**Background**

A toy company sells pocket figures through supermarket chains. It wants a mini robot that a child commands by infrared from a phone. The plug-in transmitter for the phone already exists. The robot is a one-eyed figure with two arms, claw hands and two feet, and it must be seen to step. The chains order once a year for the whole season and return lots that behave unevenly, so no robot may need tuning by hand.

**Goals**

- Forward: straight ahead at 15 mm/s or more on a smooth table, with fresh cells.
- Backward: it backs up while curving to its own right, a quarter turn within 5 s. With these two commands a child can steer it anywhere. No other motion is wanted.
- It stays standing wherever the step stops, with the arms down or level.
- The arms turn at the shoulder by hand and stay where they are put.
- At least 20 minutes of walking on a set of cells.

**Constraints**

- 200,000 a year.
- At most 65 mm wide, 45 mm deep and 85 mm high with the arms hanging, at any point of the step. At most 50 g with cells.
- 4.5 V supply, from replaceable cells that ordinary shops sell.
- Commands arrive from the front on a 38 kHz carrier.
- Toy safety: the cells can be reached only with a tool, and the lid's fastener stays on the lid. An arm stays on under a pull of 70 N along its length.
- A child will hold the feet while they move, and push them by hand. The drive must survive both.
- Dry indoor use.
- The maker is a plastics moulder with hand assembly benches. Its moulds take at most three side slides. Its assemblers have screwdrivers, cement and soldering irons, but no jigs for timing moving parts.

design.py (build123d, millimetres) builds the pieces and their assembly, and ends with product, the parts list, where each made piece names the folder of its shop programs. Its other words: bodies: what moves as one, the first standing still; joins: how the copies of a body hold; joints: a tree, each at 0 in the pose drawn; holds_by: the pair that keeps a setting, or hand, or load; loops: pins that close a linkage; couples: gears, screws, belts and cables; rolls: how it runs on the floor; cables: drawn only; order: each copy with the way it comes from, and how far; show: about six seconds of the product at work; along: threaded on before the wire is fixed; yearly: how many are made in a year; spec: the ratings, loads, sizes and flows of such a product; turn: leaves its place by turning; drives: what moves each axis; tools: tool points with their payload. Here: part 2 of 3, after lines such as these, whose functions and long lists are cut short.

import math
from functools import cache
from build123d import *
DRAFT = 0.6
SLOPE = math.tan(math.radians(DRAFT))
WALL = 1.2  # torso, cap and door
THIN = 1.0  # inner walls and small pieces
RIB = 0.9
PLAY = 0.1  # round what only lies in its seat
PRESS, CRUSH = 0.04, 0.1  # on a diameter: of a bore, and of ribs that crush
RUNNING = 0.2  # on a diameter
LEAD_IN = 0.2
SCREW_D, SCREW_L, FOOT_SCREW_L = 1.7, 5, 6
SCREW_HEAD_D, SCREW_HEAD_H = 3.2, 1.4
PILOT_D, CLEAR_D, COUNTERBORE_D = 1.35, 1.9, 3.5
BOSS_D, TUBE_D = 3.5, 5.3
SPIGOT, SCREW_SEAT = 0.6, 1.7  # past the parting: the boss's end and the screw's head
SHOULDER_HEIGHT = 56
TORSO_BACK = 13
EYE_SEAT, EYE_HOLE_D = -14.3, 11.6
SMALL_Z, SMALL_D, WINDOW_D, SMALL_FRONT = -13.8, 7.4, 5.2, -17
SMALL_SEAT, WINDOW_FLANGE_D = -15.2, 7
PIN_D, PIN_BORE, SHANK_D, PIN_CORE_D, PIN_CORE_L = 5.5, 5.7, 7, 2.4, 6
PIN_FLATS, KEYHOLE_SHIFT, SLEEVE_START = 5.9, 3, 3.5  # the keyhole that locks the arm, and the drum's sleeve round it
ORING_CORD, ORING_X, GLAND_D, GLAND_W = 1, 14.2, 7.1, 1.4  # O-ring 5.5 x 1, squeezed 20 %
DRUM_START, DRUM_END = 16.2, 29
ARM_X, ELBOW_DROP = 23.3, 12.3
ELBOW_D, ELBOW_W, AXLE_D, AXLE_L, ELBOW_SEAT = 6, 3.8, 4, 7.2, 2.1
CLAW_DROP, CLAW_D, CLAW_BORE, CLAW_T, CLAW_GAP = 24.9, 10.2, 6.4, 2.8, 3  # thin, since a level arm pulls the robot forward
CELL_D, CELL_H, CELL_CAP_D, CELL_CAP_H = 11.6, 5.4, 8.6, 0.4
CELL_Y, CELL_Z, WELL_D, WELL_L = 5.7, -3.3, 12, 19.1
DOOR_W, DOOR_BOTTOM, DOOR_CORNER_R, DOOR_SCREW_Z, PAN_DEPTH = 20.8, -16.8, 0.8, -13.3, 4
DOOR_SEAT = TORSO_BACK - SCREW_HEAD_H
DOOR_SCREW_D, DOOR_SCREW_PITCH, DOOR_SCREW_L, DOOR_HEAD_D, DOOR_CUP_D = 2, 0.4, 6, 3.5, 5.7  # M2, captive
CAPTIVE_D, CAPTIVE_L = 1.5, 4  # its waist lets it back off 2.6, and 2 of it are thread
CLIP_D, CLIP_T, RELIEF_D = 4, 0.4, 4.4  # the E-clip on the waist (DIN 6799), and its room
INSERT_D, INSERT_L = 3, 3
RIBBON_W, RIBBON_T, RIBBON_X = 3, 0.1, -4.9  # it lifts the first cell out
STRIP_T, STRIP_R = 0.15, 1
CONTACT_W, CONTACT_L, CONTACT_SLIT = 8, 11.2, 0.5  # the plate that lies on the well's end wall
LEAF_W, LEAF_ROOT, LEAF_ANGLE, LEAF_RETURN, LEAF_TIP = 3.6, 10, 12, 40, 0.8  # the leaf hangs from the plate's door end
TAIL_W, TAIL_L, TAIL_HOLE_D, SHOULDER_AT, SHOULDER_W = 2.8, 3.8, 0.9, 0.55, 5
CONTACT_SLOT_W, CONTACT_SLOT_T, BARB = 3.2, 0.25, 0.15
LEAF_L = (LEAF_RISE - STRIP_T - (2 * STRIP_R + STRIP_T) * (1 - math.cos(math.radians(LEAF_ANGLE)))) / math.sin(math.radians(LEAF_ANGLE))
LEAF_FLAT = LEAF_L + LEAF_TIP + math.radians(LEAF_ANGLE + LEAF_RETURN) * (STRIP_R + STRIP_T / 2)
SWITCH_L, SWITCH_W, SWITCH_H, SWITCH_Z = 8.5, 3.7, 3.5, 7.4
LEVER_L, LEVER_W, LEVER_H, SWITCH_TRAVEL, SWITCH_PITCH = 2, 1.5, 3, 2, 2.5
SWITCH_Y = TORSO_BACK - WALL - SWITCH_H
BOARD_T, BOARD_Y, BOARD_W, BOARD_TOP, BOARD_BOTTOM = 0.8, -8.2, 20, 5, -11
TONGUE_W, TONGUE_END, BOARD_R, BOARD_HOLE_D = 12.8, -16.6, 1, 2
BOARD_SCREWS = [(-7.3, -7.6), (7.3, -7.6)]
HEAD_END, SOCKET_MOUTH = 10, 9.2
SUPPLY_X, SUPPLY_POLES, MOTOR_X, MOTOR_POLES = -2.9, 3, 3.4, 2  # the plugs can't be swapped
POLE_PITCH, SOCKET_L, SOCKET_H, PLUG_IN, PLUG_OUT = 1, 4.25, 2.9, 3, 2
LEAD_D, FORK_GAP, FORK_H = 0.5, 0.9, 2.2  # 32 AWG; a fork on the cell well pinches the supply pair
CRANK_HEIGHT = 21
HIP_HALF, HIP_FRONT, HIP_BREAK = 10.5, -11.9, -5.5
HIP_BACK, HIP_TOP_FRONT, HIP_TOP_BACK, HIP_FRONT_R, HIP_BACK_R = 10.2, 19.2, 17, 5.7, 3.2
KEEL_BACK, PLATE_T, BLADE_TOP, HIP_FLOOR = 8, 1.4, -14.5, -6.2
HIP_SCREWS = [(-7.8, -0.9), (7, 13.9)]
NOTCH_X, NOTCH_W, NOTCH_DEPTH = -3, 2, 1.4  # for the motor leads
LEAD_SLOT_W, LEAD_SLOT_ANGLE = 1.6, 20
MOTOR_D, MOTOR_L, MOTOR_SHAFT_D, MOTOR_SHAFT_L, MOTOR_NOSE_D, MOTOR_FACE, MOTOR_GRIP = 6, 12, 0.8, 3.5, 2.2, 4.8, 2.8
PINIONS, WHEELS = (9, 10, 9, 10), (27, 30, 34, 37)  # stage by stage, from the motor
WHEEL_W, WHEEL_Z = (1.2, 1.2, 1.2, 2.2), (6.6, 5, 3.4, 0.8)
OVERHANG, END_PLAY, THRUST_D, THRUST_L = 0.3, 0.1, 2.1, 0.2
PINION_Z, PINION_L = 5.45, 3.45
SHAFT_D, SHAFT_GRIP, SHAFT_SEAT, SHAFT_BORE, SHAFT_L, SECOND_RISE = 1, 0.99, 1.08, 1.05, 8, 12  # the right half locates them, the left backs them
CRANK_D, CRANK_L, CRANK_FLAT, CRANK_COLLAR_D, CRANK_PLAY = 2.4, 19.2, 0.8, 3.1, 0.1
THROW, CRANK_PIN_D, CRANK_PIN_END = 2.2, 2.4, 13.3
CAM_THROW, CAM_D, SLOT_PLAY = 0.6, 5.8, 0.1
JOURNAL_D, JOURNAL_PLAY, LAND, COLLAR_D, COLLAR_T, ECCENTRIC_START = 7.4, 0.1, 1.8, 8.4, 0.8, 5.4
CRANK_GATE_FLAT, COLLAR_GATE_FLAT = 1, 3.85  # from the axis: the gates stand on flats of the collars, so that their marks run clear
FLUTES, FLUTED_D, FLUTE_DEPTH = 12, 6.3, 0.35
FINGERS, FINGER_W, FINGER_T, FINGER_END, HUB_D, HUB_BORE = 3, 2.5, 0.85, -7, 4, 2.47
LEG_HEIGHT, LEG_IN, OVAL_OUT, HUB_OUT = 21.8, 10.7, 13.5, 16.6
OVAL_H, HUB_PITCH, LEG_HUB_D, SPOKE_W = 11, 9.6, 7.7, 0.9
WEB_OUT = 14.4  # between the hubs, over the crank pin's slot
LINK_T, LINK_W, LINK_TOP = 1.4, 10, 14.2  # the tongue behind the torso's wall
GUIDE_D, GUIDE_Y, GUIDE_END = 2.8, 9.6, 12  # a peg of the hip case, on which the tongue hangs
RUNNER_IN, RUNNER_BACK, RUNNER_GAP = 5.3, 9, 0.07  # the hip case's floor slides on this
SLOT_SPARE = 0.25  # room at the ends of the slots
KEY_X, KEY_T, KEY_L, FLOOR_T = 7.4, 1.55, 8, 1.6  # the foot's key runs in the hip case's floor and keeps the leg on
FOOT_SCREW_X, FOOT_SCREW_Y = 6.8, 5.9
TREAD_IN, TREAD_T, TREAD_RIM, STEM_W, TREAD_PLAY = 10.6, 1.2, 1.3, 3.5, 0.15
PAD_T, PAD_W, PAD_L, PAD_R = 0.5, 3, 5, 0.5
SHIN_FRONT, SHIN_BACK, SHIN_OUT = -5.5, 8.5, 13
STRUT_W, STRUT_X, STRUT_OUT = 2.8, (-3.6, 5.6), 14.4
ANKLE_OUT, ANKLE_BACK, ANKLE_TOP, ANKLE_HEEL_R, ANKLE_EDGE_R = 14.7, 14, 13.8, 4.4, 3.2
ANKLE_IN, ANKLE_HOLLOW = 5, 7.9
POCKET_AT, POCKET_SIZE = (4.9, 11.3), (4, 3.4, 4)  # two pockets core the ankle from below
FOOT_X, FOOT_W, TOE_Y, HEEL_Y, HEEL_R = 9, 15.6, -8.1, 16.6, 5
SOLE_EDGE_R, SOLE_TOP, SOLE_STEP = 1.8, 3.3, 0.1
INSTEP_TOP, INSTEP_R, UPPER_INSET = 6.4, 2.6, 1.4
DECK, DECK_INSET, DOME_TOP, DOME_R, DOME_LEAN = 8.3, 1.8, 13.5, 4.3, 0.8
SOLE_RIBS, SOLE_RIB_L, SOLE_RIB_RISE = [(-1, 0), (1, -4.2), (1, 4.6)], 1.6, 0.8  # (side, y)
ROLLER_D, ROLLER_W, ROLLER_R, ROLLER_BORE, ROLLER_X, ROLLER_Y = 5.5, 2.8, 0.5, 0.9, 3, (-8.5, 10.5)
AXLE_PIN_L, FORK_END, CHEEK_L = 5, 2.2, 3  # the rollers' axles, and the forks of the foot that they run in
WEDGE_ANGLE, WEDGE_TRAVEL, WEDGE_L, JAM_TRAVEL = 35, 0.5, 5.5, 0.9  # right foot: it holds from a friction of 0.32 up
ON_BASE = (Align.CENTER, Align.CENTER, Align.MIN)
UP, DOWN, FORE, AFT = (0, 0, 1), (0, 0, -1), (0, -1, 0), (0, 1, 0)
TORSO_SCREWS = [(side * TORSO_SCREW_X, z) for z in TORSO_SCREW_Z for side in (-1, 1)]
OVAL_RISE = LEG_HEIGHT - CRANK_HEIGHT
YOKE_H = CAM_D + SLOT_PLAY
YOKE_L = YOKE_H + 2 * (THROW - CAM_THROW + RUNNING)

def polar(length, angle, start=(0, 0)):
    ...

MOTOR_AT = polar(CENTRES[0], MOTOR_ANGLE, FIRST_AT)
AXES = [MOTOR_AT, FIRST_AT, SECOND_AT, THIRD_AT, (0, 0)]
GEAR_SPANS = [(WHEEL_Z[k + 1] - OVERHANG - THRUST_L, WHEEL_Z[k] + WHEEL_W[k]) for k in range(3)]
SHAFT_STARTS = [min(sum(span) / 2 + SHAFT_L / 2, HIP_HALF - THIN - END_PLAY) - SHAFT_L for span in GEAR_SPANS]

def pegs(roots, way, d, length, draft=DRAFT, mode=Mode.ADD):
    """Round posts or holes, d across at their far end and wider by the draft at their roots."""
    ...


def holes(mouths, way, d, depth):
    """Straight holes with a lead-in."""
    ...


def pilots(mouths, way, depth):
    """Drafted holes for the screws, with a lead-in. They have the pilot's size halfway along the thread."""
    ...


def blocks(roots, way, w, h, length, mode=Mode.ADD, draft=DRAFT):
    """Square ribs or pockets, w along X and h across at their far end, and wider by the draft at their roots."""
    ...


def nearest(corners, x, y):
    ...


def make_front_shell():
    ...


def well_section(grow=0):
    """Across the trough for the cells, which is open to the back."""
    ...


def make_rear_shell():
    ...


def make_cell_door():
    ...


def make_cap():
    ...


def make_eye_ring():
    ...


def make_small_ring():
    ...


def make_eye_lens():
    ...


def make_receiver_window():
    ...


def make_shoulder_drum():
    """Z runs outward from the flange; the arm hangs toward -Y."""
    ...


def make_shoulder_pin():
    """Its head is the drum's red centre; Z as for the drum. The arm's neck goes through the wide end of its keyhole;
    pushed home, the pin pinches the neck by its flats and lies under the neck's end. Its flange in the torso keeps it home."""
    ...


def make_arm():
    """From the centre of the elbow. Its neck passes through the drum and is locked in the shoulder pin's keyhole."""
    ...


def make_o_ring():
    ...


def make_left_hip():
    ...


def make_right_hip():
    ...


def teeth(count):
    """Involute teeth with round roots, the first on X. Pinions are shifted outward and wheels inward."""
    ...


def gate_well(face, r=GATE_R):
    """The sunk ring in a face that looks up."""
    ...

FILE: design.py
def make_motor_pinion():
    """The motor's shaft bottoms in it. Its closed end takes the gate, whose mark runs clear of the case's wall."""
    with BuildPart() as pinion:
        extrude(teeth(PINIONS[0]), amount=PINION_L)
        holes([(0, 0, 0)], UP, MOTOR_SHAFT_D - PRESS, MOTOR_FACE + MOTOR_SHAFT_L - PINION_Z)
    return pinion.part


def compound_gear(stage):
    """The wheel of one stage with the pinion of the next under it."""
    length = GEAR_SPANS[stage][1] - GEAR_SPANS[stage][0]
    with BuildPart() as gear:
        with BuildSketch(Plane.XY.offset(length)):
            add(teeth(WHEELS[stage]))
        extrude(amount=-WHEEL_W[stage])
        with BuildSketch(Plane.XY.offset(THRUST_L)):
            add(teeth(PINIONS[stage + 1]))
        extrude(amount=length - WHEEL_W[stage] - THRUST_L)
        Cylinder(THRUST_D / 2, THRUST_L, align=ON_BASE)
        holes([(0, 0, 0)], UP, SHAFT_BORE, length)
        add(gate_well(length), mode=Mode.SUBTRACT)
    return gear.part


def make_first_gear():
    return compound_gear(0)


def make_second_gear():
    return compound_gear(1)


def make_third_gear():
    return compound_gear(2)


def make_crank_gear():
    """It sits on the round of the crankshaft and drives by its fingers, each with a ridge that lies in a flute."""
    inner, ridge, half = FLUTED_D / 2 + 1.5 * PLAY, FLUTED_D / 2 - FLUTE_DEPTH + PLAY, FINGER_W / 2
    edge, root = inner - half ** 2 / FLUTED_D, inner - ridge + PLAY
    side = [(ridge, PLAY), (inner, root), (edge, half), (edge + FINGER_T, half), (inner + FINGER_T, root)]
    with BuildPart() as gear:
        extrude(teeth(WHEELS[3]), amount=WHEEL_W[3])
        pegs([(0, 0, 0)], DOWN, HUB_D, WHEEL_Z[3] + ECCENTRIC_START - END_PLAY)
        with BuildSketch(Plane.XY.offset(FINGER_END - WHEEL_Z[3])):
            with PolarLocations(0, FINGERS):
                Polygon(*side[::-1], *[(x, -y) for x, y in side], align=None)
        extrude(amount=WHEEL_Z[3] - FINGER_END, dir=UP, taper=-DRAFT)
        holes([(0, 0, WHEEL_W[3])], DOWN, HUB_BORE, CRANK_L)
        add(gate_well(WHEEL_W[3]), mode=Mode.SUBTRACT)
    return gear.part


def make_crankshaft():
    """The flats at both ends face -X, so that the two eccentrics go on half a turn apart. Its ends bottom in them."""
    gear_face = WHEEL_Z[3] + WHEEL_W[3]
    collar_l = ECCENTRIC_START - END_PLAY - gear_face
    with BuildPart() as shaft:
        Cylinder(CRANK_D / 2, CRANK_L)
        chamfer(shaft.edges().filter_by(GeomType.CIRCLE), LEAD_IN)
        pegs([(0, 0, gear_face)], UP, CRANK_COLLAR_D, collar_l, 0)
        with Locations((0, CRANK_GATE_FLAT, gear_face)):
            Box(CRANK_COLLAR_D, THIN, collar_l, align=(Align.CENTER, Align.MIN, Align.MIN), mode=Mode.SUBTRACT)
        with Locations(*[(-CRANK_FLAT, 0, side * (CRANK_L / 2 + ECCENTRIC_START - END_PLAY)) for side in (-1, 1)]):
            Box(CRANK_D, CRANK_D, CRANK_L, align=(Align.MAX, Align.CENTER, Align.CENTER), mode=Mode.SUBTRACT)
    return shaft.part


def make_eccentric():
    """Fluted hub and collar inside the case wall, the journal in it, and outside it cam and pin, both toward +Y."""
    shoulder, face, cam_face = HIP_HALF - LAND - CRANK_PLAY, HIP_HALF - END_PLAY, TREAD_IN + TREAD_T
    with BuildPart() as cam:
        pegs([(0, 0, shoulder)], DOWN, FLUTED_D, shoulder - ECCENTRIC_START, 0)
        chamfer(cam.edges().group_by(Axis.Z)[0], FLUTE_DEPTH - PLAY)
        with BuildSketch(Plane.XY.offset(ECCENTRIC_START)):
            with PolarLocations(FLUTED_D / 2, FLUTES):
                RegularPolygon(FLUTE_DEPTH, 4)
        extrude(amount=shoulder - ECCENTRIC_START, mode=Mode.SUBTRACT)
        pegs([(0, 0, shoulder)], DOWN, COLLAR_D, COLLAR_T, 0)
        with Locations((0, COLLAR_GATE_FLAT, shoulder)):
            Box(COLLAR_D, THIN, COLLAR_T, align=(Align.CENTER, Align.MIN, Align.MAX), mode=Mode.SUBTRACT)
        for y, d, start, end, edge in ((0, JOURNAL_D, shoulder, face, LEAD_IN / 2), (CAM_THROW, CAM_D, face, cam_face, 0), (THROW, CRANK_PIN_D, cam_face, CRANK_PIN_END, LEAD_IN)):
            pegs([(0, y, start)], UP, d, end - start, 0)
            if edge:
                chamfer(cam.edges().group_by(Axis.Z)[-1], edge)
        with BuildSketch(Plane.XY.offset(ECCENTRIC_START)):
            Circle((CRANK_D - PRESS) / 2)
            with Locations((CRANK_FLAT, 0)):
                Rectangle(CRANK_D, CRANK_D, align=(Align.MIN, Align.CENTER), mode=Mode.SUBTRACT)
        extrude(amount=CRANK_L / 2 - ECCENTRIC_START, mode=Mode.SUBTRACT)
        pegs([(0, 0, ECCENTRIC_START)], UP, CRANK_D, LEAD_IN, 40, Mode.SUBTRACT)
    return cam.part


def make_motor_can():
    with BuildPart() as can:
        Cylinder(MOTOR_D / 2, MOTOR_L, align=(Align.CENTER, Align.CENTER, Align.MAX))
        fillet(can.edges().group_by(Axis.Z)[-1], 0.4)
        Cylinder(MOTOR_NOSE_D / 2, 0.5, align=ON_BASE)
        with Locations((0, 0, -MOTOR_L)):
            Cylinder(MOTOR_D / 2 - 0.5, 0.8, mode=Mode.SUBTRACT)  # the brush cap lies inside the rim
        with Locations((0, 0, 0.5)):
            Hole(MOTOR_SHAFT_D / 2 + 0.03, MOTOR_L - 1.5)
    return can.part


def make_motor_shaft():
    with BuildPart() as shaft:
        with Locations((0, 0, MOTOR_SHAFT_L)):
            Cylinder(MOTOR_SHAFT_D / 2, MOTOR_SHAFT_L + MOTOR_L - 3, align=(Align.CENTER, Align.CENTER, Align.MAX))
        chamfer(shaft.edges().group_by(Axis.Z)[-1], 0.1)
    return shaft.part


def dowel(length):
    with BuildPart() as pin:
        Cylinder(SHAFT_D / 2, length, align=ON_BASE)
        chamfer(pin.edges().filter_by(GeomType.CIRCLE), 0.1)
    return pin.part


def make_gear_shaft():
    return dowel(SHAFT_L)


def make_roller_axle():
    return dowel(AXLE_PIN_L)


# ---------------------------------------------------------------- legs and feet


@cache
def ankle_body(inset=0):
    """The arched block that stands on the foot, behind the toe dome."""
    front, back, bottom, top = TOE_Y + PLAY + inset, ANKLE_BACK - inset, DECK - LEG_HEIGHT + inset, ANKLE_TOP - LEG_HEIGHT - inset
    with BuildPart() as ankle:
        with BuildSketch(Plane.XY.offset(LEG_IN)) as side:
            Polygon((front, bottom), (back, bottom), (back, top), (front, top), align=None)
            fillet(nearest(side.vertices(), back, top), ANKLE_HEEL_R - inset - 0.9)
        extrude(amount=ANKLE_OUT - LEG_IN - inset, taper=DRAFT)
        fillet([edge for edge in ankle.faces().sort_by(Axis.Z)[-1].edges() if edge.center().X > front + 1 and edge.center().Y > bottom + 0.3], ANKLE_EDGE_R - inset)
        extrude(side.sketch, amount=ANKLE_IN - LEG_IN, taper=-DRAFT if inset else DRAFT)
    return ankle.part


def leg_rooms():
    """What opens toward the hip case: the tread's pocket and channel, the crank pin's upright slot, the guide peg's level one, and hollows.."""
    slot_w, bed, around = CRANK_PIN_D + SLOT_PLAY, TREAD_IN + TREAD_T + TREAD_PLAY, 2 * (TREAD_RIM + RUNNING)
    with BuildPart() as rooms:
        add(ankle_body(THIN + PLAY))
        blocks([(ANKLE_HOLLOW - ANKLE_BACK, (DECK + ANKLE_TOP) / 2 - LEG_HEIGHT, ANKLE_OUT)], DOWN, 2 * ANKLE_BACK, ANKLE_TOP, ANKLE_OUT, Mode.SUBTRACT)
        with BuildSketch(Plane.XY.offset(LEG_IN)):
            SlotCenterToCenter(HUB_PITCH, OVAL_H - 2 * THIN)
            Rectangle(slot_w + 2 * THIN, OVAL_H, mode=Mode.SUBTRACT)
            with Locations((0, GUIDE_Y - OVAL_RISE)):
                SlotCenterToCenter(2 * THROW + SLOT_SPARE, GUIDE_D + RUNNING)
        extrude(amount=OVAL_OUT - THIN - LEG_IN)
        with BuildSketch(Plane((0, -OVAL_RISE, LEG_IN))):
            RectangleRounded(YOKE_L + around, YOKE_H + around + 2 * CAM_THROW, (YOKE_H + around) / 2)
        extrude(amount=bed - LEG_IN)
        blocks([(0, -LEG_HEIGHT / 2, ANKLE_IN)], UP, STEM_W + TREAD_PLAY, LEG_HEIGHT - OVAL_H / 2, bed - ANKLE_IN)
        with BuildSketch(Plane((0, -OVAL_RISE, LEG_IN))):
            SlotCenterToCenter(2 * (THROW + SLOT_SPARE), slot_w, rotation=90)
        extrude(amount=CRANK_PIN_END + TREAD_PLAY - LEG_IN)
    return rooms.part


def key_way():
    """The way for the foot's key, up through the ankle."""
    below = DECK - 1
    with BuildPart() as way:
        blocks([(0, below - LEG_HEIGHT, KEY_X)], AFT, KEY_L + PLAY, KEY_T + PLAY, CRANK_HEIGHT + HIP_FLOOR - below)
    return way.part


def make_left_leg():
    hubs = [(side * HUB_PITCH / 2, 0) for side in (-1, 1)]
    deck, ankle_top = DECK - LEG_HEIGHT, ANKLE_TOP - LEG_HEIGHT
    with BuildPart() as leg:
        with BuildSketch(Plane.XY.offset(LEG_IN)):
            SlotCenterToCenter(HUB_PITCH, OVAL_H)
        extrude(amount=OVAL_OUT - LEG_IN, taper=DRAFT)
        fillet(leg.faces().sort_by(Axis.Z)[-1].edges(), 0.6)
        pegs([(*at, OVAL_OUT) for at in hubs], UP, LEG_HUB_D, HUB_OUT - OVAL_OUT, 2)
        fillet(leg.edges().group_by(Axis.Z)[-1], 0.5)
        with BuildSketch(Plane.XY.offset(LEG_IN)) as link:  # the tongue that runs up inside the torso
            Rectangle(LINK_W, LINK_TOP, align=(Align.CENTER, Align.MIN))
            fillet(link.vertices().group_by(Axis.Y)[-1], LINK_T)
        extrude(amount=LINK_T)
        blocks([((SHIN_FRONT + SHIN_BACK) / 2, ankle_top + 2, LEG_IN)], UP, SHIN_BACK - SHIN_FRONT, 5, SHIN_OUT - LEG_IN)
        add(ankle_body())
        with BuildPart() as struts:
            blocks([(x, ankle_top + 1.5, LEG_IN) for x in STRUT_X], UP, STRUT_W, 8.5, STRUT_OUT - LEG_IN)
            fillet(struts.edges().group_by(Axis.Z)[-1], 0.6)
        with BuildSketch(Plane((0, -OVAL_RISE, OVAL_OUT - THIN))):
            SlotCenterToCenter(2 * (THROW + SLOT_SPARE), CRANK_PIN_D + 2 * THIN, rotation=90)
        extrude(amount=WEB_OUT - OVAL_OUT + THIN)
        runner_top, runner_front = HIP_FLOOR - OVAL_RISE - RUNNER_GAP, TOE_Y + 3 * PLAY
        with BuildSketch(Plane.XY.offset(LEG_IN)):
            Polygon((runner_front, ankle_top - THIN), (RUNNER_BACK, ankle_top - THIN), (RUNNER_BACK, runner_top), (runner_front, runner_top), align=None)
        extrude(amount=RUNNER_IN - LEG_IN, taper=DRAFT)
        add([leg_rooms(), key_way()], mode=Mode.SUBTRACT)
        with BuildSketch(Plane.XY.offset(HUB_OUT)) as pockets:  # four pockets leave a cross of spokes in each hub
            with Locations(*hubs):
                Circle(LEG_HUB_D / 2 - RIB)
                Rectangle(LEG_HUB_D, SPOKE_W, mode=Mode.SUBTRACT)
                Rectangle(SPOKE_W, LEG_HUB_D, mode=Mode.SUBTRACT)
            fillet(pockets.vertices(), 0.3)
        extrude(amount=OVAL_OUT - HUB_OUT, taper=1, mode=Mode.SUBTRACT)
        pilots([(side * FOOT_SCREW_Y, deck, FOOT_SCREW_X) for side in (-1, 1)], AFT, FOOT_SCREW_L - 2 * THIN + 0.5)
        blocks([(side * POCKET_AT[0], deck, POCKET_AT[1]) for side in (-1, 1)], AFT, *POCKET_SIZE, Mode.SUBTRACT)
    return leg.part


def make_right_leg():
    with BuildPart() as leg:
        add(make_left_leg())
        mirror(about=Plane.XY, mode=Mode.REPLACE)
    return leg.part


def make_tread():
    """A yoke round the cam, a stem down the leg, and a shoe for the pad. From the middle of the yoke, on the face toward the hip case."""
    shoe = PAD_T - CRANK_HEIGHT
    with BuildPart() as tread:
        with BuildSketch():
            SlotOverall(YOKE_L + 2 * TREAD_RIM, YOKE_H + 2 * TREAD_RIM)
            Rectangle(STEM_W, -shoe, align=(Align.CENTER, Align.MAX))
            SlotOverall(YOKE_L, YOKE_H, mode=Mode.SUBTRACT)
        extrude(amount=TREAD_T)
        chamfer(tread.faces().sort_by(Axis.Z)[0].inner_wires()[0].edges(), LEAD_IN)
        with Locations((0, shoe, 0)):
            Box(PAD_L, WALL, PAD_W, align=(Align.CENTER, Align.MIN, Align.MIN))
    return tread.part


def foot_plan(inset=0):
    r = FOOT_W / 2 - inset
    with BuildSketch() as plan:
        with BuildLine():
            ThreePointArc((-r, TOE_Y), (0, TOE_Y - r), (r, TOE_Y))
            Polyline((r, TOE_Y), (r, HEEL_Y - inset), (-r, HEEL_Y - inset), (-r, TOE_Y))
        make_face()
        fillet(plan.vertices().group_by(Axis.Y)[-1], HEEL_R - inset)
    return plan.sketch


def toe_dome(inset=0):
    """Half a dome in front of the ankle."""
    r, top = FOOT_W / 2 - DECK_INSET - inset, DOME_TOP - inset
    with BuildPart() as toe:
        with BuildSketch(Plane.XZ.offset(-TOE_Y)) as section:
            Polygon((0, DECK - 2 * inset), (r + inset / 4, DECK - 2 * inset), (r - DOME_LEAN, top), (0, top), align=None)
            fillet(nearest(section.vertices(), r, top), DOME_R - inset)
        revolve(axis=Axis((0, TOE_Y, 0), DOWN), revolution_arc=180)
        if inset:
            split(bisect_by=Plane((0, TOE_Y - inset, DECK), z_dir=(0, -1, -SLOPE)))
    return toe.part


def foot_room(less=0):
    """The hollow under the deck."""
    with BuildPart() as room:
        with BuildSketch(Plane.XY.offset(SOLE_TOP)):
            add(foot_plan(SOLE_STEP + WALL + less))
        extrude(amount=DECK - THIN - SOLE_TOP, taper=21)
    return room.part


def cheeks(root, way, height, travel):
    """Blocks on both sides of each roller, the outer ones run into the wall."""
    gap = ROLLER_W / 2 + RUNNING
    with BuildPart() as ribs:
        for x, w in ((ROLLER_X - gap - THIN / 2, THIN), (ROLLER_X + gap + FOOT_W / 8, FOOT_W / 4)):
            blocks([(x, y - travel / 2, root) for y in ROLLER_Y], way, w, CHEEK_L + travel, height)
    return ribs.part


def shoe_window(bottom, top):
    """The way for the tread's shoe through foot and sole."""
    with BuildPart() as window:
        with Locations((TREAD_IN + PAD_W / 2 - FOOT_X, 0, bottom)):
            Box(PAD_W + 2 * RUNNING, PAD_L + 4 * RUNNING, top - bottom, align=ON_BASE)
    return window.part


def wedges():
    """A rib over the front of each roller. When the foot runs backward the roller lags, meets its slope and jams."""
    with BuildPart() as ribs:
        for y in ROLLER_Y:
            touch = polar(ROLLER_D / 2, 90 + WEDGE_ANGLE, (y - WEDGE_TRAVEL, SOLE_TOP - SHAFT_D / 2))
            low, high = polar(-THIN, WEDGE_ANGLE, touch), polar(1.5 * THIN, WEDGE_ANGLE, touch)
            with BuildPart():
                blocks([(ROLLER_X, y - WEDGE_L / 2, DOME_TOP)], DOWN, THIN, WEDGE_L, DOME_TOP - low[1])
                with BuildSketch(Plane.YZ):
                    Polygon(low, (low[0], 0), (y + THIN, 0), (y + THIN, high[1]), high, align=None)
                extrude(amount=FOOT_W, both=True, mode=Mode.SUBTRACT)
    return ribs.part


def foot_shell(jams):
    """A foot with its outer side on +X."""
    rise, travel = DECK - SOLE_TOP - 1, JAM_TRAVEL * jams
    with BuildPart() as foot:
        with BuildSketch(Plane.XY.offset(SOLE_TOP)):  # instep
            add(foot_plan(SOLE_STEP))
        extrude(amount=INSTEP_TOP - SOLE_TOP, taper=5)
        fillet(foot.edges().group_by(Axis.Z)[-1], INSTEP_R)
        with BuildSketch(Plane.XY.offset(DECK - rise)):  # upper
            add(foot_plan(UPPER_INSET))
        extrude(amount=rise, taper=math.degrees(math.atan((DECK_INSET - UPPER_INSET) / rise)))
        add(toe_dome())
        add(foot_room(), mode=Mode.SUBTRACT)
        add(toe_dome(THIN), mode=Mode.SUBTRACT)
        with BuildPart():  # forks for the rollers' axles
            add(cheeks(DOME_TOP, DOWN, DOME_TOP - FORK_END, travel))
            if jams:
                add(wedges())
            add(foot_room(-THIN / 2) + toe_dome(THIN / 2) + sole_body(WALL + 2 * PLAY), mode=Mode.INTERSECT)
        with BuildSketch(Plane.XY.offset(SOLE_TOP)):
            with Locations(*[(ROLLER_X, y - travel / 2) for y in ROLLER_Y]):
                Rectangle(FOOT_W, SHAFT_D + RUNNING + travel)
        extrude(amount=FORK_END - SOLE_TOP, mode=Mode.SUBTRACT)
        blocks([(KEY_X - FOOT_X, 0, DECK)], UP, KEY_T, KEY_L, CRANK_HEIGHT + HIP_FLOOR + FLOOR_T - DECK)  # key
        chamfer(foot.edges().group_by(Axis.Z)[-1], LEAD_IN)
        add(shoe_window(DECK - 2 * THIN, DECK), mode=Mode.SUBTRACT)
        pegs([(FOOT_SCREW_X - FOOT_X, side * FOOT_SCREW_Y, DECK) for side in (-1, 1)], DOWN, CLEAR_D, THIN, 0, Mode.SUBTRACT)
    return foot.part


def make_left_foot():
    return foot_shell(False)


def make_right_foot():
    with BuildPart() as foot:
        add(foot_shell(True))
        mirror(about=Plane.YZ, mode=Mode.REPLACE)
    return foot.part


def sole_body(inset=0):
    with BuildPart() as body:
        with BuildSketch(Plane.XY.offset(SOLE_TOP)):
            add(foot_plan(inset))
        extrude(amount=PAD_T + inset - SOLE_TOP, taper=2)
        fillet(body.edges().group_by(Axis.Z)[0], SOLE_EDGE_R - inset)
    return body.part


def sole_tray(travel):
    """A sole with its outer side on +X. Its rollers can lag by travel."""
    floor, top = PAD_T + WALL, DECK - THIN
    screws = [(FOOT_SCREW_X - FOOT_X, side * FOOT_SCREW_Y) for side in (-1, 1)]
    with BuildPart() as sole:
        add(sole_body())
        add(sole_body(WALL), mode=Mode.SUBTRACT)
        with BuildPart():  # three ribs centre it in the foot, and four pads close the axles' forks
            blocks([(side * (FOOT_W / 2 - SOLE_RIB_L), y, floor) for side, y in SOLE_RIBS], UP, 2 * SOLE_RIB_L, WALL, SOLE_TOP + SOLE_RIB_RISE - floor)
            add(cheeks(floor, UP, FORK_END - PLAY / 2 - floor, travel))
            with BuildPart(mode=Mode.INTERSECT):
                add(sole_body(THIN / 2))
                add(foot_room(PLAY / 2))
        with BuildSketch():  # windows for the rollers
            with Locations(*[(ROLLER_X, y - travel / 2) for y in ROLLER_Y]):
                RectangleRounded(ROLLER_W + 2 * RUNNING, ROLLER_D + RUNNING + travel, ROLLER_R)
        extrude(amount=SOLE_TOP, mode=Mode.SUBTRACT)
        add(shoe_window(PAD_T, floor), mode=Mode.SUBTRACT)
        pegs([(*at, floor) for at in screws], UP, TUBE_D, top - floor)  # screw tubes
        pegs([(*at, PAD_T) for at in screws], UP, COUNTERBORE_D, top - THIN - PAD_T, mode=Mode.SUBTRACT)
        pegs([(*at, top) for at in screws], DOWN, CLEAR_D, THIN, 0, Mode.SUBTRACT)
    return sole.part


def make_left_sole():
    return sole_tray(0)


def make_right_sole():
    with BuildPart() as sole:
        add(sole_tray(JAM_TRAVEL))
        mirror(about=Plane.YZ, mode=Mode.REPLACE)
    return sole.part


def make_roller():
    """From its middle. The soft bore stretches over the axle."""
    with BuildPart() as roller:
        Cylinder(ROLLER_D / 2, ROLLER_W)
        fillet(roller.edges().filter_by(GeomType.CIRCLE), ROLLER_R)
        holes([(0, 0, -ROLLER_W / 2)], UP, ROLLER_BORE, ROLLER_W)
        add(gate_well(ROLLER_W / 2, ROLLER_D / 4), mode=Mode.SUBTRACT)
    return roller.part


def make_grip_pad():
    with BuildPart() as pad:
        with BuildSketch():
            RectangleRounded(PAD_W, PAD_L, PAD_R)
        extrude(amount=PAD_T)
    return pad.part


# ---------------------------------------------------------------- electrics and screws


def board_outline():
    with BuildSketch() as outline:
        with Locations((0, BOARD_TOP)):
            Rectangle(BOARD_W, BOARD_TOP - BOARD_BOTTOM, align=(Align.CENTER, Align.MAX))
        with Locations((0, HEAD_END)):
            Rectangle(TONGUE_W, HEAD_END - TONGUE_END, align=(Align.CENTER, Align.MAX))
        fillet(outline.vertices(), BOARD_R)
    return outline.sketch


def make_board():
    with BuildPart() as board:
        extrude(board_outline(), amount=BOARD_T)
        with Locations(*BOARD_SCREWS):
            Hole(BOARD_HOLE_D / 2)
    return board.part


def plug_nose(poles, more=0):
    """What of a JST SH plug goes into its socket; two low rails key it. The mouth is at y = 0, the board at z = 0."""
    w = (poles + 0.8) * POLE_PITCH + more
    with BuildPart() as nose:
        with BuildSketch(Plane.XZ):
            with Locations((0, SOCKET_H / 2)):
                Rectangle(w, SOCKET_H - THIN + more)
            with Locations((0, THIN)):
                Rectangle(w + 0.5, 0.5 + more)
        extrude(amount=PLUG_IN)
    return nose.part


def socket(poles):
    with BuildPart() as body:
        Box((poles + 2) * POLE_PITCH, SOCKET_L, SOCKET_H, align=(Align.CENTER, Align.MAX, Align.MIN))
        add(plug_nose(poles), mode=Mode.SUBTRACT)
    return body.part


def plug(poles):
    with BuildPart() as body:
        with Locations((0, 0, SOCKET_H / 2)):
            Box((poles + 2) * POLE_PITCH, PLUG_OUT, SOCKET_H - PLAY, align=(Align.CENTER, Align.MIN, Align.CENTER))
        add(plug_nose(poles, PRESS))
    return body.part


def make_supply_socket():
    return socket(SUPPLY_POLES)


def make_supply_plug():
    return plug(SUPPLY_POLES)


def make_motor_socket():
    return socket(MOTOR_POLES)


def make_motor_plug():
    return plug(MOTOR_POLES)


def contact_outline():
    """Solder tail, two barbs that bite into the slot, shoulders that stop on the well's floor, and the plate."""
    barb, neck = CONTACT_SLOT_W / 2 + BARB, CONTACT_SLOT_W / 2
    edge = [(-TAIL_L, TAIL_W / 2), (-1.2, TAIL_W / 2), (-0.4, barb), (-0.4, neck), (SHOULDER_AT, neck), (SHOULDER_AT, SHOULDER_W / 2),
            (SHOULDER_AT + (CONTACT_W - SHOULDER_W) / 2, CONTACT_W / 2), (CONTACT_L, CONTACT_W / 2)]
    return [(x, -y) for x, y in edge] + edge[::-1]


def make_cell_contact():
    """X runs from the well's floor toward the door, Z toward the cells. The plate lies on the wall behind the leaf, whose slope
    leads a cell in."""
    r = STRIP_R + STRIP_T / 2
    with BuildPart() as contact:
        with BuildSketch():
            Polygon(*contact_outline(), align=None)
            with Locations((TAIL_HOLE_D - TAIL_L, 0)):
                Circle(TAIL_HOLE_D / 2, mode=Mode.SUBTRACT)
            with Locations((LEAF_ROOT, 0)):
                Rectangle(LEAF_FLAT + CONTACT_SLIT, LEAF_W + 2 * CONTACT_SLIT, align=(Align.MAX, Align.CENTER), mode=Mode.SUBTRACT)
        extrude(amount=STRIP_T)
        with BuildSketch(Plane.XZ):
            with BuildLine():
                root = JernArc((LEAF_ROOT, STRIP_T / 2), (-1, 0), r, -LEAF_ANGLE)
                leaf = Line(root @ 1, root @ 1 + (root % 1) * LEAF_L)
                crest = JernArc(leaf @ 1, leaf % 1, r, LEAF_RETURN)
                Line(crest @ 1, crest @ 1 + (crest % 1) * LEAF_TIP)
            trace(line_width=STRIP_T)
        extrude(amount=LEAF_W / 2, both=True)
    return contact.part

def make_cell_ribbon():
    """Stuck to the well's upper wall, it runs under a cell and out along the door's seat."""
    lining = TORSO_BACK - WALL
    with BuildPart() as ribbon:
        with BuildSketch(Plane.YZ):
            add(well_section())
            with Locations((lining, CELL_Z)):
                Rectangle(RIBBON_T, CELL_Z - DOOR_BOTTOM - THIN / 2, align=Align.MAX)
            add(well_section(-RIBBON_T), mode=Mode.SUBTRACT)
            with Locations((lining, CELL_Z)):
                Rectangle(WELL_D, 2 * WELL_D, align=(Align.MIN, Align.CENTER), mode=Mode.SUBTRACT)
        extrude(amount=RIBBON_W / 2, both=True)
    return ribbon.part


def make_cell():
    """LR44: the minus cap is at z = 0."""
    with BuildPart() as cell:
        with Locations((0, 0, CELL_CAP_H)):
            Cylinder(CELL_D / 2, CELL_H - CELL_CAP_H, align=ON_BASE)
        fillet(cell.edges().filter_by(GeomType.CIRCLE), 0.5)
        Cylinder(CELL_CAP_D / 2, CELL_CAP_H, align=ON_BASE)
    return cell.part


def make_switch_body():
    with BuildPart() as body:
        Box(SWITCH_L - 0.4, SWITCH_W - 0.4, SWITCH_H, align=ON_BASE)
        with Locations((0, 0, 0.8)):
            Box(SWITCH_L, SWITCH_W, SWITCH_H - 0.8, align=ON_BASE)  # steel frame
        with Locations((0, 0, SWITCH_H)):
            Box(LEVER_L + SWITCH_TRAVEL + 0.2, LEVER_W + 0.2, 2, mode=Mode.SUBTRACT)
        with Locations(*[(k * SWITCH_PITCH, 0, -1.2) for k in (-1, 0, 1)]):
            Box(0.6, 0.4, 4)
    return body.part


def make_switch_lever():
    with BuildPart() as lever:  # in the off position
        with Locations((-SWITCH_TRAVEL / 2, 0, SWITCH_H - 0.95)):
            Box(LEVER_L, LEVER_W, LEVER_H + 0.95, align=ON_BASE)
    return lever.part


def pan_screw(length, d=SCREW_D, head_d=SCREW_HEAD_D, point=0.8 * SCREW_D, tip_d=0.3):
    with BuildPart() as screw:
        with BuildSketch(Plane.XZ) as section:
            Polygon((0, -length), (tip_d / 2, -length), (d / 2, point - length), (d / 2, 0), (head_d / 2, 0), (head_d / 2, SCREW_HEAD_H), (0, SCREW_HEAD_H), align=None)
            fillet(nearest(section.vertices(), head_d / 2, SCREW_HEAD_H), 0.6)
        revolve(axis=Axis.Z)
        with BuildSketch(Plane.XY.offset(SCREW_HEAD_H)):  # cross recess
            Rectangle(1.8, 0.4)
            Rectangle(0.4, 1.8)
        extrude(amount=-0.7, mode=Mode.SUBTRACT)
    return screw.part


def make_screw():
    return pan_screw(SCREW_L)


def make_door_screw():
    """Captive: an E-clip behind the door rides on its waist and can't pass the thread."""
    with BuildPart() as screw:
        add(pan_screw(DOOR_SCREW_L, DOOR_SCREW_D, DOOR_HEAD_D, LEAD_IN, DOOR_SCREW_D - 2 * LEAD_IN))
        with BuildSketch():
            Circle(DOOR_SCREW_D)
            Circle(CAPTIVE_D / 2, mode=Mode.SUBTRACT)
        extrude(amount=-CAPTIVE_L, mode=Mode.SUBTRACT)
    return screw.part


def make_door_clip():
    with BuildPart() as clip:
        with BuildSketch():
            Circle(CLIP_D / 2)
            Circle(CAPTIVE_D / 2, mode=Mode.SUBTRACT)
            Rectangle(CLIP_D, 0.85 * CAPTIVE_D, align=(Align.MIN, Align.CENTER), mode=Mode.SUBTRACT)
        extrude(amount=CLIP_T)
    return clip.part


def make_door_insert():
    with BuildPart() as insert:
        with BuildSketch():
            Circle(INSERT_D / 2)
            Circle(DOOR_SCREW_D / 2, mode=Mode.SUBTRACT)
        extrude(amount=-INSERT_L)
    return insert.part


def make_foot_screw():
    return pan_screw(FOOT_SCREW_L)


# ---------------------------------------------------------------- assembly


def gear_turns():
    """How each shaft stands, from the motor to the crank, so that every tooth lies in a gap."""
    turns = [0]
    for k in (3, 2, 1, 0):
        toward = math.degrees(math.atan2(AXES[k][1] - AXES[k + 1][1], AXES[k][0] - AXES[k + 1][0]))
        turns.insert(0, toward + 180 + (180 - WHEELS[k] * (turns[0] - toward)) / PINIONS[k])
    return turns


STAND = CAM_THROW


def in_hip(at, z):
    """A point of the hip case, in the robot."""
    return [z, at[0], STAND + CRANK_HEIGHT + at[1]]


def in_torso(x, y, z):
    return [x, y, STAND + SHOULDER_HEIGHT + z]


ROLLERS_AT = [(side * (FOOT_X + ROLLER_X), y, STAND + ROLLER_D / 2) for side in (1, -1) for y in ROLLER_Y]

if __name__ == "__main__":
    torso, hip = Pos(0, 0, STAND + SHOULDER_HEIGHT), Pos(0, 0, STAND + CRANK_HEIGHT) * Location(Plane.YZ)
    forward, backward = Rot(90, 0, 0), Rot(-90, 0, 0)
    sides = [torso, torso * Rot(0, 0, 180)]
    drums = [side * Pos(DRUM_START, 0, 0) * Location(Plane.YZ) for side in sides]
    feet = [Pos(FOOT_X, 0, STAND), Pos(-FOOT_X, 0, STAND)]
    shafts = [hip * Pos(*at) * Rot(0, 0, turn) for at, turn in zip(AXES, gear_turns())]
    supply, motor = [torso * Pos(x, BOARD_Y - BOARD_T, SOCKET_MOUTH) * forward for x in (SUPPLY_X, MOTOR_X)]
    treads = [Rot(0, 0, turn) * hip * Pos(0, rise, TREAD_IN) for turn, rise in ((0, -CAM_THROW), (180, CAM_THROW))]
    switch = torso * Pos(0, SWITCH_Y, SWITCH_Z) * backward
    contacts = [torso * Location(Plane((side * WELL_L / 2, CELL_Y - WELL_D / 2, CELL_Z), x_dir=AFT, z_dir=(-side, 0, 0))) for side in (1, -1)]
    screw, foot_screw, cell, contact, gear_shaft = make_screw(), make_foot_screw(), make_cell(), make_cell_contact(), make_gear_shaft()
    drum, pin, o_ring, arm = make_shoulder_drum(), make_shoulder_pin(), make_o_ring(), make_arm()
    eccentric, tread, roller, axle, pad = make_eccentric(), make_tread(), make_roller(), make_roller_axle(), make_grip_pad()
    axles = [Pos(at) * Rot(0, 90, 0) for at in ROLLERS_AT]
    assembly = Compound(children=[
        torso * make_front_shell(),  # Front shell-1
        torso * make_rear_shell(),  # Rear shell-1
        torso * make_cap(),  # Cap-1
        torso * make_cell_door(),  # Cell door-1
        torso * Pos(0, EYE_SEAT, 0) * forward * make_eye_ring(),  # Eye ring-1
        torso * Pos(0, EYE_SEAT, 0) * forward * make_eye_lens(),  # Eye lens-1
        torso * Pos(0, SMALL_SEAT, SMALL_Z) * forward * make_small_ring(),  # Small ring-1
        torso * Pos(0, SMALL_SEAT + 2 * THIN, SMALL_Z) * forward * make_receiver_window(),  # Receiver window-1
        torso * Pos(0, BOARD_Y, 0) * forward * make_board(),  # Board-1
        supply * make_supply_socket(),  # Supply socket-1
        supply * make_supply_plug(),  # Supply plug-1
        motor * make_motor_socket(),  # Motor socket-1
        motor * make_motor_plug(),  # Motor plug-1
        switch * make_switch_body(),  # Switch body-1
        switch * make_switch_lever(),  # Switch lever-1
        *[place * contact for place in contacts],  # Cell contact
        torso * Pos(RIBBON_X, 0, 0) * make_cell_ribbon(),  # Cell ribbon-1
        *[torso * Pos((k - 1.5) * CELL_H, CELL_Y, CELL_Z) * Rot(0, 90, 0) * cell for k in range(3)],  # Cell
        *[place * drum for place in drums],  # Shoulder drum
        *[place * pin for place in drums],  # Shoulder pin
        *[place * Pos(0, 0, ORING_X - DRUM_START) * o_ring for place in drums],  # O-ring
        *[side * Pos(ARM_X, 0, -ELBOW_DROP) * arm for side in sides],  # Arm
        hip * make_left_hip(),  # Left hip-1
        hip * make_right_hip(),  # Right hip-1
        hip * Pos(*MOTOR_AT, MOTOR_FACE) * make_motor_can(),  # Motor can-1
        shafts[0] * Pos(0, 0, MOTOR_FACE) * make_motor_shaft(),  # Motor shaft-1
        shafts[0] * Pos(0, 0, PINION_Z) * make_motor_pinion(),  # Motor pinion-1
        shafts[1] * Pos(0, 0, GEAR_SPANS[0][0]) * make_first_gear(),  # First gear-1
        shafts[2] * Pos(0, 0, GEAR_SPANS[1][0]) * make_second_gear(),  # Second gear-1
        shafts[3] * Pos(0, 0, GEAR_SPANS[2][0]) * make_third_gear(),  # Third gear-1
        *[hip * Pos(*AXES[k + 1], start) * gear_shaft for k, start in enumerate(SHAFT_STARTS)],  # Gear shaft
        hip * make_crankshaft(),  # Crankshaft-1
        hip * Pos(0, 0, WHEEL_Z[3]) * make_crank_gear(),  # Crank gear-1
        *[hip * turn * eccentric for turn in (Rot(0, 0, 180), Rot(0, 180, 0))],  # Eccentric
        hip * Pos(0, OVAL_RISE, 0) * make_left_leg(),  # Left leg-1
        hip * Pos(0, OVAL_RISE, 0) * make_right_leg(),  # Right leg-1
        *[place * tread for place in treads],  # Tread
        feet[0] * make_left_foot(),  # Left foot-1
        feet[1] * make_right_foot(),  # Right foot-1
        feet[0] * make_left_sole(),  # Left sole-1
        feet[1] * make_right_sole(),  # Right sole-1
        *[place * roller for place in axles],  # Roller
        *[place * Pos(0, 0, -AXLE_PIN_L / 2) * axle for place in axles],  # Roller axle
        *[Pos(side * (TREAD_IN + PAD_W / 2), 0, STAND - side * CAM_THROW) * pad for side in (1, -1)],  # Grip pad
        *[Pos(side * FOOT_SCREW_X, y, STAND + DECK - 2 * THIN) * Rot(180, 0, 0) * foot_screw for side in (1, -1) for y in (-FOOT_SCREW_Y, FOOT_SCREW_Y)],  # Foot screw
        *[torso * Pos(x, SCREW_SEAT, z) * backward * screw for x, z in TORSO_SCREWS],  # Screw
        *[hip * Pos(*at, -SCREW_SEAT) * Rot(180, 0, 0) * screw for at in HIP_SCREWS],  # Screw
        *[torso * Pos(x, BOARD_Y, z) * backward * screw for x, z in BOARD_SCREWS],  # Screw
        torso * Pos(0, DOOR_SEAT, DOOR_SCREW_Z) * backward * make_door_screw(),  # Door screw-1
        torso * Pos(0, DOOR_SEAT - THIN - CLIP_T, DOOR_SCREW_Z) * backward * make_door_clip(),  # Door clip-1
        torso * Pos(0, DOOR_SEAT - CAPTIVE_L, DOOR_SCREW_Z) * backward * make_door_insert(),  # Door insert-1
    ])

RED, BLACK, SILVER = "#c8191e plastic", "#262626 plastic", "#b4b6b8 paint"
ACETAL = "acetal (POM)"
MOTOR = "coreless motor 6 x 12, knurled shaft 0.8, 4.5 V, 30 ohm, 24000 rpm"
SWITCH = "slide switch SPDT, 8.5 x 3.7, 2 mm travel, lever 3"
ACROSS, LEFT, RIGHT = [1, 0, 0], [1, 0, 0], [-1, 0, 0]
MADE = {
    ("ABS", RED): ["Front shell", "Rear shell", "Cap", "Cell door", "Left foot", "Right foot", "Left sole", "Right sole"],
    ("TPU", "black rubber"): ["Roller"],  # 80 Shore A
    ("ABS", SILVER): ["Eye ring", "Small ring", "Shoulder drum"],
    ("PC", RED): ["Shoulder pin"],
    ("PA6", "#b4b6b8 plastic"): ["Arm"],  # a tough grade, coloured through
    ("ABS", BLACK): ["Left hip", "Right hip", "Left leg", "Right leg", "Tread"],
    ("PC", "#6e2a2e plastic"): ["Eye lens"],
    ("PC", "#202024 plastic"): ["Receiver window"],
    (ACETAL, "white plastic"): ["Motor pinion", "First gear", "Second gear", "Third gear", "Crank gear"],
    (ACETAL, BLACK): ["Eccentric", "Crankshaft"],
    ("stainless spring steel 301", "nickel"): ["Cell contact"],
    ("rubber", "black rubber"): ["Grip pad"],
    ("FR4", "green"): ["Board"],
}
pieces = {name: {"folder": name.lower().replace(" ", "_"), "material": material, "finish": finish} for (material, finish), names in MADE.items() for name in names}
pieces["Cell contact"]["flexible"] = True
pieces |= {
    "Motor can": {"bought": MOTOR, "material": "steel, nickel plated", "finish": "nickel", "grams": 1.5},
    "Motor shaft": {"bought": MOTOR, "material": "stainless steel", "finish": "steel", "grams": 0.07},
    "Switch body": {"bought": SWITCH, "material": "zinc steel", "finish": "zinc steel", "grams": 0.24},
    "Switch lever": {"bought": SWITCH, "material": "pom", "finish": "black plastic", "grams": 0.04},
    "Cell": {"bought": "LR44 alkaline button cell 1.5 V, 110 mAh", "material": "steel, nickel plated", "finish": "nickel", "grams": 1.95},
    "Gear shaft": {"bought": f"ISO2338 {SHAFT_D}x{SHAFT_L}"},
    "Roller axle": {"bought": f"ISO2338 {SHAFT_D}x{AXLE_PIN_L}"},
    "O-ring": {"bought": f"ORING {PIN_D}x{ORING_CORD}"},
    "Screw": {"bought": f"TAPPING {SCREW_D}x{SCREW_L}"},
    "Foot screw": {"bought": f"TAPPING {SCREW_D}x{FOOT_SCREW_L}"},
    "Door screw": {"bought": f"captive pan-head screw M{DOOR_SCREW_D} x {DOOR_SCREW_L}, waist {CAPTIVE_D} x {CAPTIVE_L}", "material": "zinc steel", "finish": "zinc steel", "grams": 0.18,
                   "threads": [{"male": True, "d": DOOR_SCREW_D, "pitch": DOOR_SCREW_PITCH, "from": [0, 0, -CAPTIVE_L], "to": [0, 0, -DOOR_SCREW_L]}]},
    "Door clip": {"bought": f"DIN6799 {CAPTIVE_D}"},
    "Door insert": {"bought": f"INSERT M{DOOR_SCREW_D}x{INSERT_L}"},
    "Cell ribbon": {"bought": f"polyester ribbon {RIBBON_W} x {RIBBON_T}, cut to length", "material": "fabric", "finish": "black fabric", "grams": 0.01},
    "Supply socket": {"bought": "JST SH socket SM03B-SRSS-TB, 3 poles, 1 A", "material": "PA6", "finish": "white plastic", "grams": 0.06},
    "Supply plug": {"bought": "JST SH plug SHR-03V-S, 3 poles, 1 A", "material": "PBT", "finish": "white plastic", "grams": 0.04},
    "Motor socket": {"bought": "JST SH socket SM02B-SRSS-TB, 2 poles, 1 A", "material": "PA6", "finish": "white plastic", "grams": 0.05},
    "Motor plug": {"bought": "JST SH plug SHR-02V-S, 2 poles, 1 A", "material": "PBT", "finish": "white plastic", "grams": 0.03},
}


def arm_steps(n):
    out = 1 if n == 1 else -1
    return [
        {"put": [f"Shoulder drum-{n}"]},
        {"put": [f"Shoulder pin-{n}"], "from": [out, 0, 0], "travel": 20},
        {"put": [f"Arm-{n}"], "from": DOWN, "travel": 15, "aside": {f"Shoulder pin-{n}": [out * KEYHOLE_SHIFT, 0, 0]}},  # then the pin goes home
        {"put": [f"O-ring-{n}"], "from": [-out, 0, 0], "travel": 6},  # stretched over the pin's flange
    ]


SIDES = [(1, "Left", LEFT), (2, "Right", RIGHT)]


def foot_groups(n):
    return [
        *[{"group": f"roller {k}", "steps": [{"put": [f"Roller axle-{k}"]}, {"put": [f"Roller-{k}"], "from": LEFT, "travel": 6}]} for k in (2 * n - 1, 2 * n)],
        {"group": f"tread {n}", "steps": [{"put": [f"Tread-{n}"]}, {"put": [f"Grip pad-{n}"], "from": DOWN, "travel": 5}]},
    ]


def leg_steps(n, side, way):
    """From the foot on, the chassis stands on its head, and each piece lies in the one before until the screws go in."""
    return [
        {"put": [f"@tread {n}"], "from": way, "travel": 8},
        {"put": [f"{side} leg-1"], "from": way, "travel": 14},
        {"put": [f"{side} foot-1"], "from": DOWN, "travel": 20},
        *[{"put": [f"@roller {k}"], "from": DOWN, "travel": 8} for k in (2 * n - 1, 2 * n)],
        {"put": [f"{side} sole-1"], "from": DOWN, "travel": 10},
        {"put": [f"Foot screw-{2 * n - 1}", f"Foot screw-{2 * n}"], "from": DOWN, "travel": 14},
    ]


def into_plug(x, y):
    """From behind the board, over its head under the cap, and down into a plug."""
    mouth = BOARD_Y - BOARD_T - SOCKET_H / 2
    return [
        ["frame", in_torso(x, y, SOCKET_MOUTH + PLUG_OUT), UP],
        ["frame", in_torso(x, (y + mouth) / 2, SOCKET_MOUTH + PLUG_OUT + (y - mouth) / 2), FORE],
        ["frame", in_torso(x, mouth, SOCKET_MOUTH + PLUG_OUT), DOWN],
    ]


def motor_lead(lane):
    """From the brush cap through the cradle's slot and the notch in the roof, and up behind the board to the motor plug."""
    cap, turn = MOTOR_FACE - MOTOR_L + 0.4, THIN - HIP_HALF + 0.6
    start, out = polar(lane * 0.35, LEAD_SLOT_ANGLE + 90, polar(-MOTOR_D / 5, LEAD_SLOT_ANGLE, MOTOR_AT)), polar(1, LEAD_SLOT_ANGLE)
    rise, roof = NOTCH_X - lane * 0.35, -NOTCH_DEPTH / 2
    x = MOTOR_X + lane * POLE_PITCH / 2
    return {"d": LEAD_D, "finish": "red rubber" if lane > 0 else "blue rubber", "through": [
        ["frame", in_hip(start, cap), RIGHT],
        ["frame", in_hip(polar(2.2, LEAD_SLOT_ANGLE, start), turn), [0, *out]],
        ["frame", in_hip(polar(5, LEAD_SLOT_ANGLE, start), turn + 0.7), [0.7, *out]],
        ["frame", in_hip((rise, SECOND_RISE + 1), -4.5), [0.6, 0, 1]],
        ["frame", in_hip((rise, HIP_TOP_FRONT - 1.4), roof), UP],
        ["frame", in_torso(x, -6.4 - lane * 0.35, -8), UP],
        *into_plug(x, -6.4),
    ]}


def through_fork(lane):
    """Up through the fork on the cell well, and on to the supply plug's outer poles."""
    return [
        ["frame", in_torso(lane * LEAD_D / 2, FORK_Y, CELL_Z - 1.5), UP],
        ["frame", in_torso(lane * LEAD_D / 2, FORK_Y, CELL_Z + 1.5), UP],
        *into_plug(SUPPLY_X + lane * POLE_PITCH, -3),
    ]


TAG_X, TAG_Y = WELL_L / 2 - STRIP_T, CELL_Y - WELL_D / 2 - TAIL_L + TAIL_HOLE_D
FORK_Y = CELL_Y - WELL_D / 2 - THIN - FORK_H / 2
SWITCH_PIN_Y = SWITCH_Y - 3.2

product = {
    "name": "IR remote control mini robot",
    "yearly": 200000,
    "pieces": pieces,
    "bodies": {
        "frame": ["Front shell-1"],
        "rotor": ["Motor shaft-1", "Motor pinion-1"],
        "first gear": ["First gear-1"],
        "second gear": ["Second gear-1"],
        "third gear": ["Third gear-1"],
        "crank": ["Crankshaft-1", "Crank gear-1", "Eccentric-1", "Eccentric-2"],
        **{f"{side.lower()} leg": [f"{side} leg-1", f"{side} foot-1", f"{side} sole-1", f"Foot screw-{2 * n - 1}", f"Foot screw-{2 * n}"] for n, side, _ in SIDES},
        **{f"{side.lower()} tread": [f"Tread-{n}", f"Grip pad-{n}"] for n, side, _ in SIDES},
        **{f"roller {k}": [f"Roller-{k}", f"Roller axle-{k}"] for k in (1, 2, 3, 4)},
        **{f"{side} arm": [f"{name}-{n}" for name in ("Shoulder drum", "Shoulder pin", "Arm")] for n, side in ((1, "left"), (2, "right"))},
        "switch lever": ["Switch lever-1"],
    },
    "joins": [
        *[[name, "Front shell-1", "glue"] for name in ("Eye ring-1", "Small ring-1", "Receiver window-1")],
        *[[f"Grip pad-{n}", f"Tread-{n}", "glue"] for n in (1, 2)],
        ["Cell ribbon-1", "Rear shell-1", "glue"],
        ["Door clip-1", "Door screw-1", "snap"],
        *[[f"Arm-{n}", f"Shoulder pin-{n}", "press"] for n in (1, 2)],
        *[[name, "Rear shell-1", "press"] for name in ("Cell contact-1", "Cell contact-2", "Switch body-1", "Door insert-1")],  # by barbs, ribs and hot knurl
        *[[f"{name} socket-1", "Board-1", "solder"] for name in ("Supply", "Motor")],
        *[[f"{name} plug-1", f"{name} socket-1", "press"] for name in ("Supply", "Motor")],
        *[[name, "Right hip-1", "press"] for name in ("Motor can-1", "Gear shaft-1", "Gear shaft-2", "Gear shaft-3")],
        *[[name, "Crankshaft-1", "press"] for name in ("Eccentric-1", "Eccentric-2")],
        *[[f"Roller-{k}", f"Roller axle-{k}", "press"] for k in (1, 2, 3, 4)],
        ["Motor pinion-1", "Motor shaft-1", "press"],
    ],
    "joints": [
        {"name": "crank", "type": "hinge", "on": "frame", "moves": "crank", "at": in_hip(AXES[4], 0), "axis": ACROSS},
        *[{"name": name, "type": "hinge", "on": "frame", "moves": name, "at": in_hip(at, z), "axis": ACROSS}
          for name, at, z in zip(("rotor", "first gear", "second gear", "third gear"), AXES, (MOTOR_FACE, *WHEEL_Z))],
        *[{"name": f"{side.lower()} hip", "type": "slide", "on": "frame", "moves": f"{side.lower()} leg", "at": in_hip((0, OVAL_RISE), way[0] * (LEG_IN + 1)),
           "axis": AFT, "range": [-THROW, THROW]} for _, side, way in SIDES],
        # At mid-stride the left tread is down and the right one up.
        *[{"name": f"{side.lower()} tread", "type": "slide", "on": f"{side.lower()} leg", "moves": f"{side.lower()} tread", "at": [way[0] * (TREAD_IN + TREAD_T / 2), 0, ANKLE_TOP],
           "axis": UP, "range": sorted([0, way[0] * 2 * CAM_THROW])} for _, side, way in SIDES],
        *[{"name": f"roller {k}", "type": "hinge", "on": "left leg", "moves": f"roller {k}", "at": ROLLERS_AT[k - 1], "axis": ACROSS} for k in (1, 2)],
        # When the right foot runs backward, its axles lag in their long forks until the rollers jam under the wedges.
        *[{"name": f"roller {k}", "type": "turn-slide", "on": "right leg", "moves": f"roller {k}", "at": ROLLERS_AT[k - 1], "axis": FORE, "about": ACROSS,
           "range": {"slide": [0, WEDGE_TRAVEL]}} for k in (3, 4)],
        {"name": "left shoulder", "type": "hinge", "on": "frame", "moves": "left arm", "at": in_torso(ORING_X, 0, 0), "axis": RIGHT,
         "holds_by": ["O-ring-1", "Shoulder pin-1"]},
        {"name": "right shoulder", "type": "hinge", "on": "frame", "moves": "right arm", "at": in_torso(-ORING_X, 0, 0), "axis": RIGHT,
         "holds_by": ["O-ring-2", "Shoulder pin-2"]},
        {"name": "switch", "type": "slide", "on": "frame", "moves": "switch lever", "at": in_torso(0, TORSO_BACK - WALL, SWITCH_Z), "axis": ACROSS,
         "range": [0, SWITCH_TRAVEL], "holds_by": ["Switch body-1", "Switch lever-1"]},
    ],
    "loops": [{"between": [f"{side.lower()} {body}", "crank"], "type": "slot", "along": along, "at": in_hip((0, -way[0] * throw), way[0] * out), "axis": ACROSS}
              for _, side, way in SIDES for body, along, throw, out in (("leg", UP, THROW, CRANK_PIN_END - THIN / 2), ("tread", AFT, CAM_THROW, TREAD_IN + TREAD_T / 2))],
    "couples": [
        {"follows": "third gear", "drive": "crank", "ratio": -WHEELS[3] / PINIONS[3], "between": ["Third gear-1", "Crank gear-1"]},
        {"follows": "second gear", "drive": "third gear", "ratio": -WHEELS[2] / PINIONS[2], "between": ["Second gear-1", "Third gear-1"]},
        {"follows": "first gear", "drive": "second gear", "ratio": -WHEELS[1] / PINIONS[1], "between": ["First gear-1", "Second gear-1"]},
        {"follows": "rotor", "drive": "first gear", "ratio": -WHEELS[0] / PINIONS[0], "between": ["Motor pinion-1", "First gear-1"]},
    ],
    # As the cells sag, the motor gives 0.05 mN m at 17,600 rpm and 0.17 stalled; four stages of 90 % each follow.
    "drives": [{"joint": "crank", "by": ["Motor can-1", "Motor shaft-1"], "rated": 0.004, "peak": 0.014, "speed": 840}],
    "tools": [{"on": f"Arm-{n}", "at": in_torso(side * ARM_X, 0, -ELBOW_DROP - ELBOW_SEAT - CLAW_DROP), "payload_kg": 0} for n, side in ((1, 1), (2, -1))],
    "rolls": {"along": FORE, "wheels": [["roller 1", "Roller-1"], ["roller 2", "Roller-2"], ["roller 3.turn", "Roller-3"], ["roller 4.turn", "Roller-4"]]},
